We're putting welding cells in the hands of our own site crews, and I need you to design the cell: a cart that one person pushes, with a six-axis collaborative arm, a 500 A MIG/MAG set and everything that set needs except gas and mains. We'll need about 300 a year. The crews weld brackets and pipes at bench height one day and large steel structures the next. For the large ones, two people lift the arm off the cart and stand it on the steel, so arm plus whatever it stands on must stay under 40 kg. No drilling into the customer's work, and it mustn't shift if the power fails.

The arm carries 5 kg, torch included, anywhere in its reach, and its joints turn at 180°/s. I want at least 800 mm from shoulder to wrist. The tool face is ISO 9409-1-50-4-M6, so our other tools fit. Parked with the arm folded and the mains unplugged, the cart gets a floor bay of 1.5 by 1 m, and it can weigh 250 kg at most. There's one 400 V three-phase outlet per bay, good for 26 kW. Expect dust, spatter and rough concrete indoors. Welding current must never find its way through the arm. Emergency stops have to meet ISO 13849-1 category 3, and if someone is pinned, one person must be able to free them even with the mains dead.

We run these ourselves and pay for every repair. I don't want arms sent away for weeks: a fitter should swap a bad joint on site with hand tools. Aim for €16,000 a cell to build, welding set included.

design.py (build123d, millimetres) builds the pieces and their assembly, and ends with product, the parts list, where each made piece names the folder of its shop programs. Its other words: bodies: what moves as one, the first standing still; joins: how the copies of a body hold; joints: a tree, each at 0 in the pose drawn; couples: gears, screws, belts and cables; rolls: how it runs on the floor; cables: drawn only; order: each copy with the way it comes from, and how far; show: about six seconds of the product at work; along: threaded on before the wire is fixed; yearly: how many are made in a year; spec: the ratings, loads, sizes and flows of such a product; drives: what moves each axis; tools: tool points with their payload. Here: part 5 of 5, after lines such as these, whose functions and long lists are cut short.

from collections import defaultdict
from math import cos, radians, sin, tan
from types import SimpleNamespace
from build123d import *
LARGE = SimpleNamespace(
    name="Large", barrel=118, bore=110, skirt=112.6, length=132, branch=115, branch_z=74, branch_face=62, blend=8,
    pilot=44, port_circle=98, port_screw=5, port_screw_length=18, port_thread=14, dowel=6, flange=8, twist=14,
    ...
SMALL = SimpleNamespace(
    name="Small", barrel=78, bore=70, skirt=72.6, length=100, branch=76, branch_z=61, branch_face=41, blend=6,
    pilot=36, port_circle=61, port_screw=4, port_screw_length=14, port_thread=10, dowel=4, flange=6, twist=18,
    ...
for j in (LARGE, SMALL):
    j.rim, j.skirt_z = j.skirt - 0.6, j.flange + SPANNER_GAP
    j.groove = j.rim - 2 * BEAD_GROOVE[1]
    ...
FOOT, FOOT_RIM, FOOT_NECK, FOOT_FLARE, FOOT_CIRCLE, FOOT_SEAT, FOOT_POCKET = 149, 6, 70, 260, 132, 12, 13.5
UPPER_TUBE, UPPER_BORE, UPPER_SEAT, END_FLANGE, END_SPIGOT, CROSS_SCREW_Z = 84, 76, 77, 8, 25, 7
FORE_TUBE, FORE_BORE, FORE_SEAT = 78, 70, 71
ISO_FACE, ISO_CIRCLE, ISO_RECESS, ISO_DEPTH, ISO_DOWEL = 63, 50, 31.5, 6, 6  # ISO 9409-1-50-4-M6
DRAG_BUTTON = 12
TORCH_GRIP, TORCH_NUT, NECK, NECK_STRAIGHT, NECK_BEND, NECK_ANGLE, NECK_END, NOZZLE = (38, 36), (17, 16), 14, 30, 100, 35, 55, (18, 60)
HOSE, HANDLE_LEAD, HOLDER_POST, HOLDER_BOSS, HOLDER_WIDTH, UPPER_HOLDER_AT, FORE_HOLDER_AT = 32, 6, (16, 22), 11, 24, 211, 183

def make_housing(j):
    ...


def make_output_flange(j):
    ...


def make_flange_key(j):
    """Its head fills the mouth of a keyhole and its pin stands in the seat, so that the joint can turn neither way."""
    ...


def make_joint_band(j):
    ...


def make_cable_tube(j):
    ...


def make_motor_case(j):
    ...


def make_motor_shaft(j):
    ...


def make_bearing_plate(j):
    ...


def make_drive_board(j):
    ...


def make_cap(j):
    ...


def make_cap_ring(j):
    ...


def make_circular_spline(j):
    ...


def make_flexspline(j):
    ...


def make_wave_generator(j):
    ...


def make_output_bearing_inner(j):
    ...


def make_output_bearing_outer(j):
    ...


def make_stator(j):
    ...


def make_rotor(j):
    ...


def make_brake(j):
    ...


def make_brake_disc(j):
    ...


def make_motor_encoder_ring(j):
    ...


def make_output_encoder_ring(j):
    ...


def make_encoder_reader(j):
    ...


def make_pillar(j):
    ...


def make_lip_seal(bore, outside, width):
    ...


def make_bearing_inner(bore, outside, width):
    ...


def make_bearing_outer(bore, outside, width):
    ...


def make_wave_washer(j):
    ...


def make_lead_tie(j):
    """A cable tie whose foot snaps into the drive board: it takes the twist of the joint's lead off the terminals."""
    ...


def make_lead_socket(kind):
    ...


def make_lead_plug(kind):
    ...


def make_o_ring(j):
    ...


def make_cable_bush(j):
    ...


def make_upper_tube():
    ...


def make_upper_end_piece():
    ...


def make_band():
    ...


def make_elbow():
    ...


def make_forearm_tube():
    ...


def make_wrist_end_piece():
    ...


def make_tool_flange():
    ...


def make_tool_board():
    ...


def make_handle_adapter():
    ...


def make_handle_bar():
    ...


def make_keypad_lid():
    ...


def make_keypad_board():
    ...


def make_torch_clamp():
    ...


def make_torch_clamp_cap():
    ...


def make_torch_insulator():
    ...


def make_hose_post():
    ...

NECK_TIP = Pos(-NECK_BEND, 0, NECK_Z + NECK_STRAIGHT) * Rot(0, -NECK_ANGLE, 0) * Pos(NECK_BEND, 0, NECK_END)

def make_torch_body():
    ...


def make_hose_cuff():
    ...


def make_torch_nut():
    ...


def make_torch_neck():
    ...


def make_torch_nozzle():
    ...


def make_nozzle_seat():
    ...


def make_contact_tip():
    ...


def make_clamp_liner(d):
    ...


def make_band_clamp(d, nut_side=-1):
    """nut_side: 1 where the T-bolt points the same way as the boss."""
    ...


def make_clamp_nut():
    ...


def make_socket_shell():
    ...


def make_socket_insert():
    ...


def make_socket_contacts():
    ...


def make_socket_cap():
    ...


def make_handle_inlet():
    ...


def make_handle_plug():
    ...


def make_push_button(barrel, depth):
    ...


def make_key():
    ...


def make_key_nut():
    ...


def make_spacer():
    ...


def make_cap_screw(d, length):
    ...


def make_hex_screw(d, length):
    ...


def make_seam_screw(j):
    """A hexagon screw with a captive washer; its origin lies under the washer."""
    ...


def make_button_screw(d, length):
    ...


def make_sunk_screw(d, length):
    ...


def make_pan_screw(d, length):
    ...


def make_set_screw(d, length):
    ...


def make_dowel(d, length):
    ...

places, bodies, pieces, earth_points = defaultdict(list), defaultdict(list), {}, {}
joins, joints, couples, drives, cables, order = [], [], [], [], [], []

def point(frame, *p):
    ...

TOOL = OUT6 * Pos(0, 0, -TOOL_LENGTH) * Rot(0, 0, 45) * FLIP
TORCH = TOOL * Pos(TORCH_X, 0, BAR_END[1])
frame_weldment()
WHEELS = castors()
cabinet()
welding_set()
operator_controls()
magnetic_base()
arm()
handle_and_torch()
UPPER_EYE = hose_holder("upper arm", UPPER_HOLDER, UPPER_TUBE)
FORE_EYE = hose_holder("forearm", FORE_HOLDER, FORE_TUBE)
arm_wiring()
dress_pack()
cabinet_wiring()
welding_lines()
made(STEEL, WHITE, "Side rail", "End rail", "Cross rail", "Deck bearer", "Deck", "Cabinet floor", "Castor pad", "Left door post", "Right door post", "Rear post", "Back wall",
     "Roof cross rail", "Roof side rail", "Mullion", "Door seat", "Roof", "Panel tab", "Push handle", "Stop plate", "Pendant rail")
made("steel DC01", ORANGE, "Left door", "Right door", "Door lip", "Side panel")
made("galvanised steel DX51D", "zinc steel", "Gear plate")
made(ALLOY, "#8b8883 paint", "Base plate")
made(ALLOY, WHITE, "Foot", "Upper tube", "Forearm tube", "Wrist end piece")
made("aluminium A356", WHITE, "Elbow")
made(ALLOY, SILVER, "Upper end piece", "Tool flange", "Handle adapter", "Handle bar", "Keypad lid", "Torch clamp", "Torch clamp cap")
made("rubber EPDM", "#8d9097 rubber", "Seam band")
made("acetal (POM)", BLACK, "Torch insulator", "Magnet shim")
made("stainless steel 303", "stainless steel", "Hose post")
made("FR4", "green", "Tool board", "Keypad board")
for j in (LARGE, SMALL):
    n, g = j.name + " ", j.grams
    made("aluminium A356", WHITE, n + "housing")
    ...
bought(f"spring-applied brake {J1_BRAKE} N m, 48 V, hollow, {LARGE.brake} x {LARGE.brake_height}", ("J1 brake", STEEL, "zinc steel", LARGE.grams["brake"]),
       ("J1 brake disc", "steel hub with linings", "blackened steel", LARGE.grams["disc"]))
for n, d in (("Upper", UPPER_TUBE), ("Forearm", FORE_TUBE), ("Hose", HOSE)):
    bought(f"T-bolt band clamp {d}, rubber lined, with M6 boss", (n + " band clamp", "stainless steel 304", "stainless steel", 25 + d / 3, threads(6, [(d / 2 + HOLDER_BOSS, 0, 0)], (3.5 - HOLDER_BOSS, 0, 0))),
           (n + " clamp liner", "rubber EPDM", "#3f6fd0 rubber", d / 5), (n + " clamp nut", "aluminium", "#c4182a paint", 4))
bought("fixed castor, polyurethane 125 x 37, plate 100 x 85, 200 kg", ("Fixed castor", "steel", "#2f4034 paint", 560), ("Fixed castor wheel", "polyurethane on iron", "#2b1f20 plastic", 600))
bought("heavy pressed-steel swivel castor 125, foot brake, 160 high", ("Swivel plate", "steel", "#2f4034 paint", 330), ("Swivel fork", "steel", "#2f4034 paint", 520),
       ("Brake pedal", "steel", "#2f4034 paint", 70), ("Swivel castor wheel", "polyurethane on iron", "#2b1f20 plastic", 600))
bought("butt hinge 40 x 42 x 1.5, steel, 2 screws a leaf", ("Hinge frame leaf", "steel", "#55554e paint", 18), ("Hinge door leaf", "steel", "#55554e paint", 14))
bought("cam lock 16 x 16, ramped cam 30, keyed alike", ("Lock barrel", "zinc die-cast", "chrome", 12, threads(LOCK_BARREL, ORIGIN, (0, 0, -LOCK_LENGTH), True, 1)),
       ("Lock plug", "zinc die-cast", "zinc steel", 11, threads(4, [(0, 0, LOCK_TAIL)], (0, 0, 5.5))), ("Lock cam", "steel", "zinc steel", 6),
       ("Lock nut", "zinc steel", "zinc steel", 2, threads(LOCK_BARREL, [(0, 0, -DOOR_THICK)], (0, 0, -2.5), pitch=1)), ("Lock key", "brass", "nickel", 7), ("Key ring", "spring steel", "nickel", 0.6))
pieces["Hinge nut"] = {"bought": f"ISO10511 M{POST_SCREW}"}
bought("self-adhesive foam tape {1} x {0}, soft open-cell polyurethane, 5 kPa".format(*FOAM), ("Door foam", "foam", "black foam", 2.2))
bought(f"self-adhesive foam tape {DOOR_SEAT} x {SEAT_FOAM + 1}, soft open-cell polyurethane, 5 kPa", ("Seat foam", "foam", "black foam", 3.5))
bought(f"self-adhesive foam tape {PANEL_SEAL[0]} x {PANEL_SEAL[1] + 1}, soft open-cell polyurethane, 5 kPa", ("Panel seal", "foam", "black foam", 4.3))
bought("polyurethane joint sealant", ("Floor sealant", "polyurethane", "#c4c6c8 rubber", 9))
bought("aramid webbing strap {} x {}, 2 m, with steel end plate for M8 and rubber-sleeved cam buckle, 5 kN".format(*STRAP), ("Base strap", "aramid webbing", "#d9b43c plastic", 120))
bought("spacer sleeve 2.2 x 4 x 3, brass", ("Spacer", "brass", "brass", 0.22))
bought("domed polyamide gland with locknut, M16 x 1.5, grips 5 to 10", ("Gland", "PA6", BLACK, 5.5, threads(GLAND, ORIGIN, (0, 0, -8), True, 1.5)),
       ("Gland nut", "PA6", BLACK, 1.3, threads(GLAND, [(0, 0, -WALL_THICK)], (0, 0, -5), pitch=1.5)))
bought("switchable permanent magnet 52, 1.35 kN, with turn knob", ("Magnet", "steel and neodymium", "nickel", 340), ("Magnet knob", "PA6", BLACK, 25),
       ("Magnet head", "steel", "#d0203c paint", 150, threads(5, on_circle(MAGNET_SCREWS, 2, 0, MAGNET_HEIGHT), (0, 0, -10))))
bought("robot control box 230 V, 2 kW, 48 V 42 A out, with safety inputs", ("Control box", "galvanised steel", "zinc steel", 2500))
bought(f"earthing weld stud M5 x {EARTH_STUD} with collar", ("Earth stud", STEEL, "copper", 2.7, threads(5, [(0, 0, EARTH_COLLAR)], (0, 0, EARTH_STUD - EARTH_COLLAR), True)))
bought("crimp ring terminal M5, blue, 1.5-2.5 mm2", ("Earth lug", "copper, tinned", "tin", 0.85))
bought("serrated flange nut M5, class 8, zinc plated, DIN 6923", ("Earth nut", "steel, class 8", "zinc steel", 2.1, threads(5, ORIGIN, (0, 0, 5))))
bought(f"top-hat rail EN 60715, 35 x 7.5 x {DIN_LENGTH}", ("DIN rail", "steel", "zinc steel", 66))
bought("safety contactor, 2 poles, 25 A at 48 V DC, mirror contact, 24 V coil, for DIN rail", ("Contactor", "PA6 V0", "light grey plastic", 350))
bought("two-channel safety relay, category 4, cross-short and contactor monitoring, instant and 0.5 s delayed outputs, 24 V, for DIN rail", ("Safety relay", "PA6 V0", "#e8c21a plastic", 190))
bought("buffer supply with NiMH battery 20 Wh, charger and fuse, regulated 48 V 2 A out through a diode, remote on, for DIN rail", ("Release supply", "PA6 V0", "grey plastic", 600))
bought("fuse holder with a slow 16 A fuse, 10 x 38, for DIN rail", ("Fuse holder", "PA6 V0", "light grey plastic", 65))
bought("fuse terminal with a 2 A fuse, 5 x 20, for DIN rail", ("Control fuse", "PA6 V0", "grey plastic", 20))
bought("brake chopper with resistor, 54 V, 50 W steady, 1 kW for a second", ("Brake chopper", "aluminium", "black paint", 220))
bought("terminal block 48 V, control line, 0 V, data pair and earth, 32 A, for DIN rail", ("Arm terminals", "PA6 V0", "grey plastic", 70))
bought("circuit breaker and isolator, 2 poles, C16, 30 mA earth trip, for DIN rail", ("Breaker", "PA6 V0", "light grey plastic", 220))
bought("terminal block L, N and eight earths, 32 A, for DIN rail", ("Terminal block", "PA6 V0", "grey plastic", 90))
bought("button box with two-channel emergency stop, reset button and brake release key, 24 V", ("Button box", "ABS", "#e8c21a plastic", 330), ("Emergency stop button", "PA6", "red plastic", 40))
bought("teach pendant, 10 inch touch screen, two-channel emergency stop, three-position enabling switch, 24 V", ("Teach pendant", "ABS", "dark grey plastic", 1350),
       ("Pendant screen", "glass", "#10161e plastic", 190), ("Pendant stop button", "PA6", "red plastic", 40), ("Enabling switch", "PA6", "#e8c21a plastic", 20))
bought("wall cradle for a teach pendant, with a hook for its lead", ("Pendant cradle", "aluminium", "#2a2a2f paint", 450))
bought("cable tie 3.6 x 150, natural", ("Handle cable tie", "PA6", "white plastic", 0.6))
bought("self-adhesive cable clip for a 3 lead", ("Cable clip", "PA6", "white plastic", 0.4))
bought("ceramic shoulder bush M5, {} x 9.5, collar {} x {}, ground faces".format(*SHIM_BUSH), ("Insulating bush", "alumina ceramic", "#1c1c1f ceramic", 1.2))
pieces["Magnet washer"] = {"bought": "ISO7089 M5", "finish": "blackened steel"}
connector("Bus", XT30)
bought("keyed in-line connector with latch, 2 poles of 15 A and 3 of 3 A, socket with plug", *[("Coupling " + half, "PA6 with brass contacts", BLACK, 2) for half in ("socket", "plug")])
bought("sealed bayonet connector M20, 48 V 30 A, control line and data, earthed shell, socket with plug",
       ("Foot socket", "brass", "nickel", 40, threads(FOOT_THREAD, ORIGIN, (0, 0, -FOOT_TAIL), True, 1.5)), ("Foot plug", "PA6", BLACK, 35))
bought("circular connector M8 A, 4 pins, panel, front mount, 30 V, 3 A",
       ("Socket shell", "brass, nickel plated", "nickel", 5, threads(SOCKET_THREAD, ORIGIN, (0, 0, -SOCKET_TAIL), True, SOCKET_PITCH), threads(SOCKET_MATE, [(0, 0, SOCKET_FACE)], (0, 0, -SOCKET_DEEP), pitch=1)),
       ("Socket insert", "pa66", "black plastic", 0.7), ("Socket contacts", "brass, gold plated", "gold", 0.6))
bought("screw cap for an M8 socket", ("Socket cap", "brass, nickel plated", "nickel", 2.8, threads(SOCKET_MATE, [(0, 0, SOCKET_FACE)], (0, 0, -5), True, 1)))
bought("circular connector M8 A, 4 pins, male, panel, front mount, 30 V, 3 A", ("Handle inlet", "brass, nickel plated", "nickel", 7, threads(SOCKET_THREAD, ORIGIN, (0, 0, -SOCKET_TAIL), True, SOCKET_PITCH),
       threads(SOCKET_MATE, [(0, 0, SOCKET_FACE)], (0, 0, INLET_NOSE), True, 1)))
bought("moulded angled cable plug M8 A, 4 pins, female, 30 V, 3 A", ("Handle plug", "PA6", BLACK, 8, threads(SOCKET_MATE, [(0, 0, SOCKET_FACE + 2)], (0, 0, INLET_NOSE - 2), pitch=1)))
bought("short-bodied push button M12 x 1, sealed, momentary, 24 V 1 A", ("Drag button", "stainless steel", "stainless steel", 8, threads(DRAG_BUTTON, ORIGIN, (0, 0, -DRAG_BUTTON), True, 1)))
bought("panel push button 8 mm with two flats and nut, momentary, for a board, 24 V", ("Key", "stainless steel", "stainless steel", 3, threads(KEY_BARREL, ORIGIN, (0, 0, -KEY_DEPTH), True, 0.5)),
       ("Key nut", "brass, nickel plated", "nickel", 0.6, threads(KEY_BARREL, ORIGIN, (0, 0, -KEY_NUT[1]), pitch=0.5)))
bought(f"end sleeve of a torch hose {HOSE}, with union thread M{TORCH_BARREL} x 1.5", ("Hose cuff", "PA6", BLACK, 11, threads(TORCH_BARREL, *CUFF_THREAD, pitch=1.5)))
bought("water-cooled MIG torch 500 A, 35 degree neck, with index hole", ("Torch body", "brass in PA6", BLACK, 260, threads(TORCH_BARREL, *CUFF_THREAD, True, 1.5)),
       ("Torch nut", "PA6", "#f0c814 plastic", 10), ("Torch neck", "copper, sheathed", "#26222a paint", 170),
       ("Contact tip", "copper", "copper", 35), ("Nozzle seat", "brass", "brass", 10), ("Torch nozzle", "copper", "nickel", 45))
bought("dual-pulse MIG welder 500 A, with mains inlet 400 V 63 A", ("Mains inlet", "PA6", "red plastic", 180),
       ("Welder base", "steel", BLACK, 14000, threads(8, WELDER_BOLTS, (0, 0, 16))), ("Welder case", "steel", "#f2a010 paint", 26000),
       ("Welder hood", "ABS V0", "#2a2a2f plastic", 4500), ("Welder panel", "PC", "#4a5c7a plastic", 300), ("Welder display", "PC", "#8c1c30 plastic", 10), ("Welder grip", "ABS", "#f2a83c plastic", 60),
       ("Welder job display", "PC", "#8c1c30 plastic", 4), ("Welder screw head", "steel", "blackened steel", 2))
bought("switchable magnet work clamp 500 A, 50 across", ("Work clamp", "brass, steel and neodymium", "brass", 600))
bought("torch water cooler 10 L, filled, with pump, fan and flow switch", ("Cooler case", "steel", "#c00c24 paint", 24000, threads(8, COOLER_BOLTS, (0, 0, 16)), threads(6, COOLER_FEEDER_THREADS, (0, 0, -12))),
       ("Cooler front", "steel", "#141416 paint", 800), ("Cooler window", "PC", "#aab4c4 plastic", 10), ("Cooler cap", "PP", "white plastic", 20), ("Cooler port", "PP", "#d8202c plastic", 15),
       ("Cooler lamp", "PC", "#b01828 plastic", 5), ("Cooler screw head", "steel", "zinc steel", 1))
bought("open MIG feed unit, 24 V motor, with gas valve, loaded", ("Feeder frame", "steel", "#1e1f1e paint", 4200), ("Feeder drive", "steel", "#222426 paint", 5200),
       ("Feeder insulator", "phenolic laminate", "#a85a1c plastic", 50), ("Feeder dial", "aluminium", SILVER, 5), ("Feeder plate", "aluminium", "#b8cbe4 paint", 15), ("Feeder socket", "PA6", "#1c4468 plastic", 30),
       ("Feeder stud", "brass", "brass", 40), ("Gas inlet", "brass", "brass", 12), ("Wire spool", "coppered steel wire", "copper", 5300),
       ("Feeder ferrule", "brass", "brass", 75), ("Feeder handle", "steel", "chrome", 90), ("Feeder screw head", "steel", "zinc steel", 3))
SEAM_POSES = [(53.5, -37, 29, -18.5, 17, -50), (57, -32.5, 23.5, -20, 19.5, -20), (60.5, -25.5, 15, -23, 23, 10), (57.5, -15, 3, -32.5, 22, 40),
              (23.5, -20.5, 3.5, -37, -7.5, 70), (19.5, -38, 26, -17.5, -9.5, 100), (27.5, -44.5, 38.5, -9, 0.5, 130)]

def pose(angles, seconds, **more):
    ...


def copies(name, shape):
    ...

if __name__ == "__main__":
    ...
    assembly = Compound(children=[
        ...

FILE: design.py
        *copies("Large pillar", make_pillar(LARGE)),  # Large pillar
        *copies("Large brake", make_brake(LARGE)),  # Large brake
        *copies("Large brake disc", make_brake_disc(LARGE)),  # Large brake disc
        *copies("J1 brake", make_brake(LARGE)),  # J1 brake
        *copies("J1 brake disc", make_brake_disc(LARGE)),  # J1 brake disc
        *copies("Large motor encoder ring", make_motor_encoder_ring(LARGE)),  # Large motor encoder ring
        *copies("Large wave generator", make_wave_generator(LARGE)),  # Large wave generator
        *copies("Large tube bearing inner", make_bearing_inner(*LARGE.tube_bearing)),  # Large tube bearing inner
        *copies("Large tube bearing outer", make_bearing_outer(*LARGE.tube_bearing)),  # Large tube bearing outer
        *copies("Large output encoder ring", make_output_encoder_ring(LARGE)),  # Large output encoder ring
        *copies("Large encoder reader", make_encoder_reader(LARGE)),  # Large encoder reader
        *copies("Large drive board", make_drive_board(LARGE)),  # Large drive board
        *copies("Large phase socket", make_lead_socket(LARGE.motor_plug)),  # Large phase socket
        *copies("Large phase plug", make_lead_plug(LARGE.motor_plug)),  # Large phase plug
        *copies("Large cable tie", make_lead_tie(LARGE)),  # Large cable tie
        *copies("Large cap", make_cap(LARGE)),  # Large cap
        *copies("Large O-ring", make_o_ring(LARGE)),  # Large O-ring
        *copies("Large cap ring", make_cap_ring(LARGE)),  # Large cap ring
        *copies("Upper tube", make_upper_tube()),  # Upper tube
        *copies("Upper band clamp", make_band_clamp(UPPER_TUBE)),  # Upper band clamp
        *copies("Upper clamp liner", make_clamp_liner(UPPER_TUBE)),  # Upper clamp liner
        *copies("Upper clamp nut", make_clamp_nut()),  # Upper clamp nut
        *copies("Upper end piece", make_upper_end_piece()),  # Upper end piece
        *copies("Elbow", make_elbow()),  # Elbow
        *copies("Seam band", make_band()),  # Seam band
        *copies("Forearm tube", make_forearm_tube()),  # Forearm tube
        *copies("Forearm band clamp", make_band_clamp(FORE_TUBE)),  # Forearm band clamp
        *copies("Forearm clamp liner", make_clamp_liner(FORE_TUBE)),  # Forearm clamp liner
        *copies("Forearm clamp nut", make_clamp_nut()),  # Forearm clamp nut
        *copies("Tool flange", make_tool_flange()),  # Tool flange
        *copies("Spacer", make_spacer()),  # Spacer
        *copies("Tool board", make_tool_board()),  # Tool board
        *copies("Socket shell", make_socket_shell()),  # Socket shell
        *copies("Socket insert", make_socket_insert()),  # Socket insert
        *copies("Socket contacts", make_socket_contacts()),  # Socket contacts
        *copies("Socket cap", make_socket_cap()),  # Socket cap
        *copies("Drag button", make_push_button(DRAG_BUTTON, DRAG_BUTTON)),  # Drag button
        *copies("Small output flange", make_output_flange(SMALL)),  # Small output flange
        *copies("Small flange key", make_flange_key(SMALL)),  # Small flange key
        *copies("Small seam screw", make_seam_screw(SMALL)),  # Small seam screw
        *copies("Small cable tube", make_cable_tube(SMALL)),  # Small cable tube
        *copies("Small cable bush", make_cable_bush(SMALL)),  # Small cable bush
        *copies("Small joint band", make_joint_band(SMALL)),  # Small joint band
        *copies("Small circular spline", make_circular_spline(SMALL)),  # Small circular spline
        *copies("Small output bearing inner", make_output_bearing_inner(SMALL)),  # Small output bearing inner
        *copies("Small output bearing outer", make_output_bearing_outer(SMALL)),  # Small output bearing outer
        *copies("Small flexspline", make_flexspline(SMALL)),  # Small flexspline
        *copies("Small housing", make_housing(SMALL)),  # Small housing
        *copies("Small motor case", make_motor_case(SMALL)),  # Small motor case
        *copies("Small lip seal", make_lip_seal(*SMALL.seal)),  # Small lip seal
        *copies("Small inner seal", make_lip_seal(*SMALL.inner_seal)),  # Small inner seal
        *copies("Small stator", make_stator(SMALL)),  # Small stator
        *copies("Small motor shaft", make_motor_shaft(SMALL)),  # Small motor shaft
        *copies("Small rotor", make_rotor(SMALL)),  # Small rotor
        *copies("Small shaft bearing inner", make_bearing_inner(*SMALL.bearing)),  # Small shaft bearing inner
        *copies("Small shaft bearing outer", make_bearing_outer(*SMALL.bearing)),  # Small shaft bearing outer
        *copies("Small wave washer", make_wave_washer(SMALL)),  # Small wave washer
        *copies("Small bearing plate", make_bearing_plate(SMALL)),  # Small bearing plate
        *copies("Small pillar", make_pillar(SMALL)),  # Small pillar
        *copies("Small brake", make_brake(SMALL)),  # Small brake
        *copies("Small brake disc", make_brake_disc(SMALL)),  # Small brake disc
        *copies("Small motor encoder ring", make_motor_encoder_ring(SMALL)),  # Small motor encoder ring
        *copies("Small wave generator", make_wave_generator(SMALL)),  # Small wave generator
        *copies("Small tube bearing inner", make_bearing_inner(*SMALL.tube_bearing)),  # Small tube bearing inner
        *copies("Small tube bearing outer", make_bearing_outer(*SMALL.tube_bearing)),  # Small tube bearing outer
        *copies("Small output encoder ring", make_output_encoder_ring(SMALL)),  # Small output encoder ring
        *copies("Small encoder reader", make_encoder_reader(SMALL)),  # Small encoder reader
        *copies("Small drive board", make_drive_board(SMALL)),  # Small drive board
        *copies("Small phase socket", make_lead_socket(SMALL.motor_plug)),  # Small phase socket
        *copies("Small phase plug", make_lead_plug(SMALL.motor_plug)),  # Small phase plug
        *copies("Small cable tie", make_lead_tie(SMALL)),  # Small cable tie
        *copies("Small cap", make_cap(SMALL)),  # Small cap
        *copies("Small O-ring", make_o_ring(SMALL)),  # Small O-ring
        *copies("Small cap ring", make_cap_ring(SMALL)),  # Small cap ring
        *copies("Wrist end piece", make_wrist_end_piece()),  # Wrist end piece
        *copies("Handle bar", make_handle_bar()),  # Handle bar
        *copies("Handle adapter", make_handle_adapter()),  # Handle adapter
        *copies("Torch clamp", make_torch_clamp()),  # Torch clamp
        *copies("Keypad lid", make_keypad_lid()),  # Keypad lid
        *copies("Key", make_key()),  # Key
        *copies("Key nut", make_key_nut()),  # Key nut
        *copies("Keypad board", make_keypad_board()),  # Keypad board
        *copies("Handle inlet", make_handle_inlet()),  # Handle inlet
        *copies("Handle plug", make_handle_plug()),  # Handle plug
        *copies("Torch insulator", make_torch_insulator()),  # Torch insulator
        *copies("Torch body", make_torch_body()),  # Torch body
        *copies("Torch nut", make_torch_nut()),  # Torch nut
        *copies("Hose cuff", make_hose_cuff()),  # Hose cuff
        *copies("Torch neck", make_torch_neck()),  # Torch neck
        *copies("Contact tip", make_contact_tip()),  # Contact tip
        *copies("Nozzle seat", make_nozzle_seat()),  # Nozzle seat
        *copies("Torch nozzle", make_torch_nozzle()),  # Torch nozzle
        *copies("Torch clamp cap", make_torch_clamp_cap()),  # Torch clamp cap
        *copies("Hose post", make_hose_post()),  # Hose post
        *copies("Hose band clamp", make_band_clamp(HOSE, 1)),  # Hose band clamp
        *copies("Hose clamp liner", make_clamp_liner(HOSE)),  # Hose clamp liner
        *copies("Hose clamp nut", make_clamp_nut()),  # Hose clamp nut
        *copies("Button screw M3x6", make_button_screw(3, 6)),  # Button screw M3x6
        *copies("Button screw M3x8", make_button_screw(3, 8)),  # Button screw M3x8
        *copies("Button screw M4x5", make_button_screw(4, 5)),  # Button screw M4x5
        *copies("Button screw M4x6", make_button_screw(4, 6)),  # Button screw M4x6
        *copies("Button screw M4x8", make_button_screw(4, 8)),  # Button screw M4x8
        *copies("Button screw M5x20", make_button_screw(5, 20)),  # Button screw M5x20
        *copies("Button screw M5x8", make_button_screw(5, 8)),  # Button screw M5x8
        *copies("Cap screw M2x10", make_cap_screw(2, 10)),  # Cap screw M2x10
        *copies("Cap screw M2x16", make_cap_screw(2, 16)),  # Cap screw M2x16
        *copies("Cap screw M2x8", make_cap_screw(2, 8)),  # Cap screw M2x8
        *copies("Cap screw M3x10", make_cap_screw(3, 10)),  # Cap screw M3x10
        *copies("Cap screw M3x12", make_cap_screw(3, 12)),  # Cap screw M3x12
        *copies("Cap screw M3x16", make_cap_screw(3, 16)),  # Cap screw M3x16
        *copies("Cap screw M3x20", make_cap_screw(3, 20)),  # Cap screw M3x20
        *copies("Cap screw M4x12", make_cap_screw(4, 12)),  # Cap screw M4x12
        *copies("Cap screw M4x20", make_cap_screw(4, 20)),  # Cap screw M4x20
        *copies("Cap screw M4x30", make_cap_screw(4, 30)),  # Cap screw M4x30
        *copies("Cap screw M5x16", make_cap_screw(5, 16)),  # Cap screw M5x16
        *copies("Cap screw M5x20", make_cap_screw(5, 20)),  # Cap screw M5x20
        *copies("Cap screw M5x30", make_cap_screw(5, 30)),  # Cap screw M5x30
        *copies("Cap screw M6x12", make_cap_screw(6, 12)),  # Cap screw M6x12
        *copies("Cap screw M6x14", make_cap_screw(6, 14)),  # Cap screw M6x14
        *copies("Cap screw M8x16", make_cap_screw(8, 16)),  # Cap screw M8x16
        *copies("Cap screw M8x20", make_cap_screw(8, 20)),  # Cap screw M8x20
        *copies("Dowel 3x12", make_dowel(3, 12)),  # Dowel 3x12
        *copies("Dowel 4x8", make_dowel(4, 8)),  # Dowel 4x8
        *copies("Dowel 6x12", make_dowel(6, 12)),  # Dowel 6x12
        *copies("Dowel 6x14", make_dowel(6, 14)),  # Dowel 6x14
        *copies("Dowel 8x16", make_dowel(8, 16)),  # Dowel 8x16
        *copies("Dowel 10x20", make_dowel(10, 20)),  # Dowel 10x20
        *copies("Hex screw M8x12", make_hex_screw(8, 12)),  # Hex screw M8x12
        *copies("Pan screw M2x8", make_pan_screw(2, 8)),  # Pan screw M2x8
        *copies("Set screw M2x3", make_set_screw(2, 3)),  # Set screw M2x3
        *copies("Set screw M3x5", make_set_screw(3, 5)),  # Set screw M3x5
        *copies("Set screw M3x8", make_set_screw(3, 8)),  # Set screw M3x8
        *copies("Set screw M4x6", make_set_screw(4, 6)),  # Set screw M4x6
        *copies("Sunk screw M3x8", make_sunk_screw(3, 8)),  # Sunk screw M3x8
        *copies("Sunk screw M4x10", make_sunk_screw(4, 10)),  # Sunk screw M4x10
        *copies("Sunk screw M4x12", make_sunk_screw(4, 12)),  # Sunk screw M4x12
    ])

product = {
    "name": "Cobot welding cart",
    "yearly": 300,
    "pieces": pieces,
    "bodies": dict(bodies),
    "joins": joins,
    "joints": joints,
    "couples": couples,
    # Rated is the reducer's torque for its full life. Of the motors' 3.5 and 0.7 N m, the peaks take 2 and 0.4; 180 degrees a second are 3030 rpm.
    "drives": sorted(drives, key=lambda drive: drive["joint"]),
    "tools": [{"on": "Tool flange-1", "at": point(TOOL, 0, 0, 0), "payload_kg": 5}],
    "rolls": {"along": [1, 0, 0], "wheels": WHEELS},
    # 400 V three-phase, 38 A: the welder, behind its own switch. It feeds the cooler (400 V, 1 A; its flow switch blocks the arc) and the feeder (24 V, 5 A).
    # Welding current, 500 A: from the welder's plus through feeder, hose and torch to the work, and back by the work clamp. The insulator keeps it out of the arm.
    # Water: from the cooler by the blue hose to feeder and torch, and back by the red one. Gas: from the feeder's inlet through its valve and the hose to the nozzle.
    # 230 V, 9 A: from the welder's outlet through terminal block and breaker to the control box. Frame, doors and panels each have an earth stud and wire;
    # the arm is earthed by the shell of its connector.
    # Motor bus, 48 V, 5 A in use and 23 A for seconds: from the control box through the 16 A fuse and one pole of each of two contactors in series to the foot's connector,
    # then through each joint's cable tube from drive board to drive board. The chopper, on the arm's side of the contactors, takes the 50 J of a stop and holds it under 54 V.
    # Control line, 48 V, 1 A: through the 2 A fuse and the other pole of both contactors, beside the CAN pair, which ends in 120 ohms on the tool board.
    # It alone feeds brakes, gate drivers, logic and tool board, and nothing in the arm joins it to the motor bus.
    # On each board it reaches a 60 V converter through a damping resistor; the drive boards step it down to 12 V, 40 mA, and from there to 3.3 V, 75 mA.
    # Each drive board has a three-phase bridge for its motor (17 A at peak torque in J1 to J3, 5.5 A in J4 to J6), a switch for its 48 V brake,
    # 3.3 V and SPI for its two encoders, and a quartz oscillator. Each shunt is read by a Kelvin pair.
    # No lead is soldered to a board: each joint's lead is tied to its own board, ends there in ferrules in screw terminals, and plugs into the next board, J1's into the foot's coupling.
    # XT30 for the bus and MR30 for the large motors (15 A, 30 A for a minute), Pico-Lock for the small motors (5.5 A) and for control line and CAN (3 A), JST SH for brake and encoders.
    # 24 V, 0.2 A and RS485: from the control box through the lead beside the hose to the handle's keypad board.
    # The data cable from the control box to the welder starts gas, wire and arc, and sets current and voltage.
    # 24 V, 0.5 A and Ethernet: from the control box to the pendant, whose enabling switch goes to a safety input.
    # 24 V, 0.3 A: from the control box to the safety relay, whose two channels each run through both emergency stops (ISO 13849-1, category 3).
    # Its instant outputs go to the box's safety inputs: the box drops arc and wire and ramps the axes down in 0.4 s. After 0.5 s its two delayed outputs drop one contactor each.
    # Either contactor alone cuts motor bus and control line: the bridges lose their gate drive and the brakes close. Both mirror contacts lie in the reset loop.
    # Brake release, 48 V, 1 A for 20 minutes, with or without mains: the key on the button box opens a stop channel and switches the release supply onto the control line alone.
    # With the motor bus dead, the boards short their motors' phases and open the brakes only while the drag button is held, so one person moves the damped arm by hand.
    "cables": cables,
    "order": order,
    "show": [pose(SEAM_POSES[0], 1.5), *[pose(angles, 0.6, steady=True) for angles in SEAM_POSES[1:]], pose([0] * 6, 1.2)],
    "spec": {"grams": 200000, "volts": 400, "watts": 26000, "mates": [["Tool flange-1", f"PCD {ISO_CIRCLE}"], ["Foot-1", f"PCD {FOOT_CIRCLE}"]],
             "flows": [{"of": "argon", "bar": 0.2, "in": point(TORCH, 0, 0, -12), "out": point(TORCH * NECK_TIP, 4.8, 0, NOZZLE[1] - 4), "bore": 2}]},
}
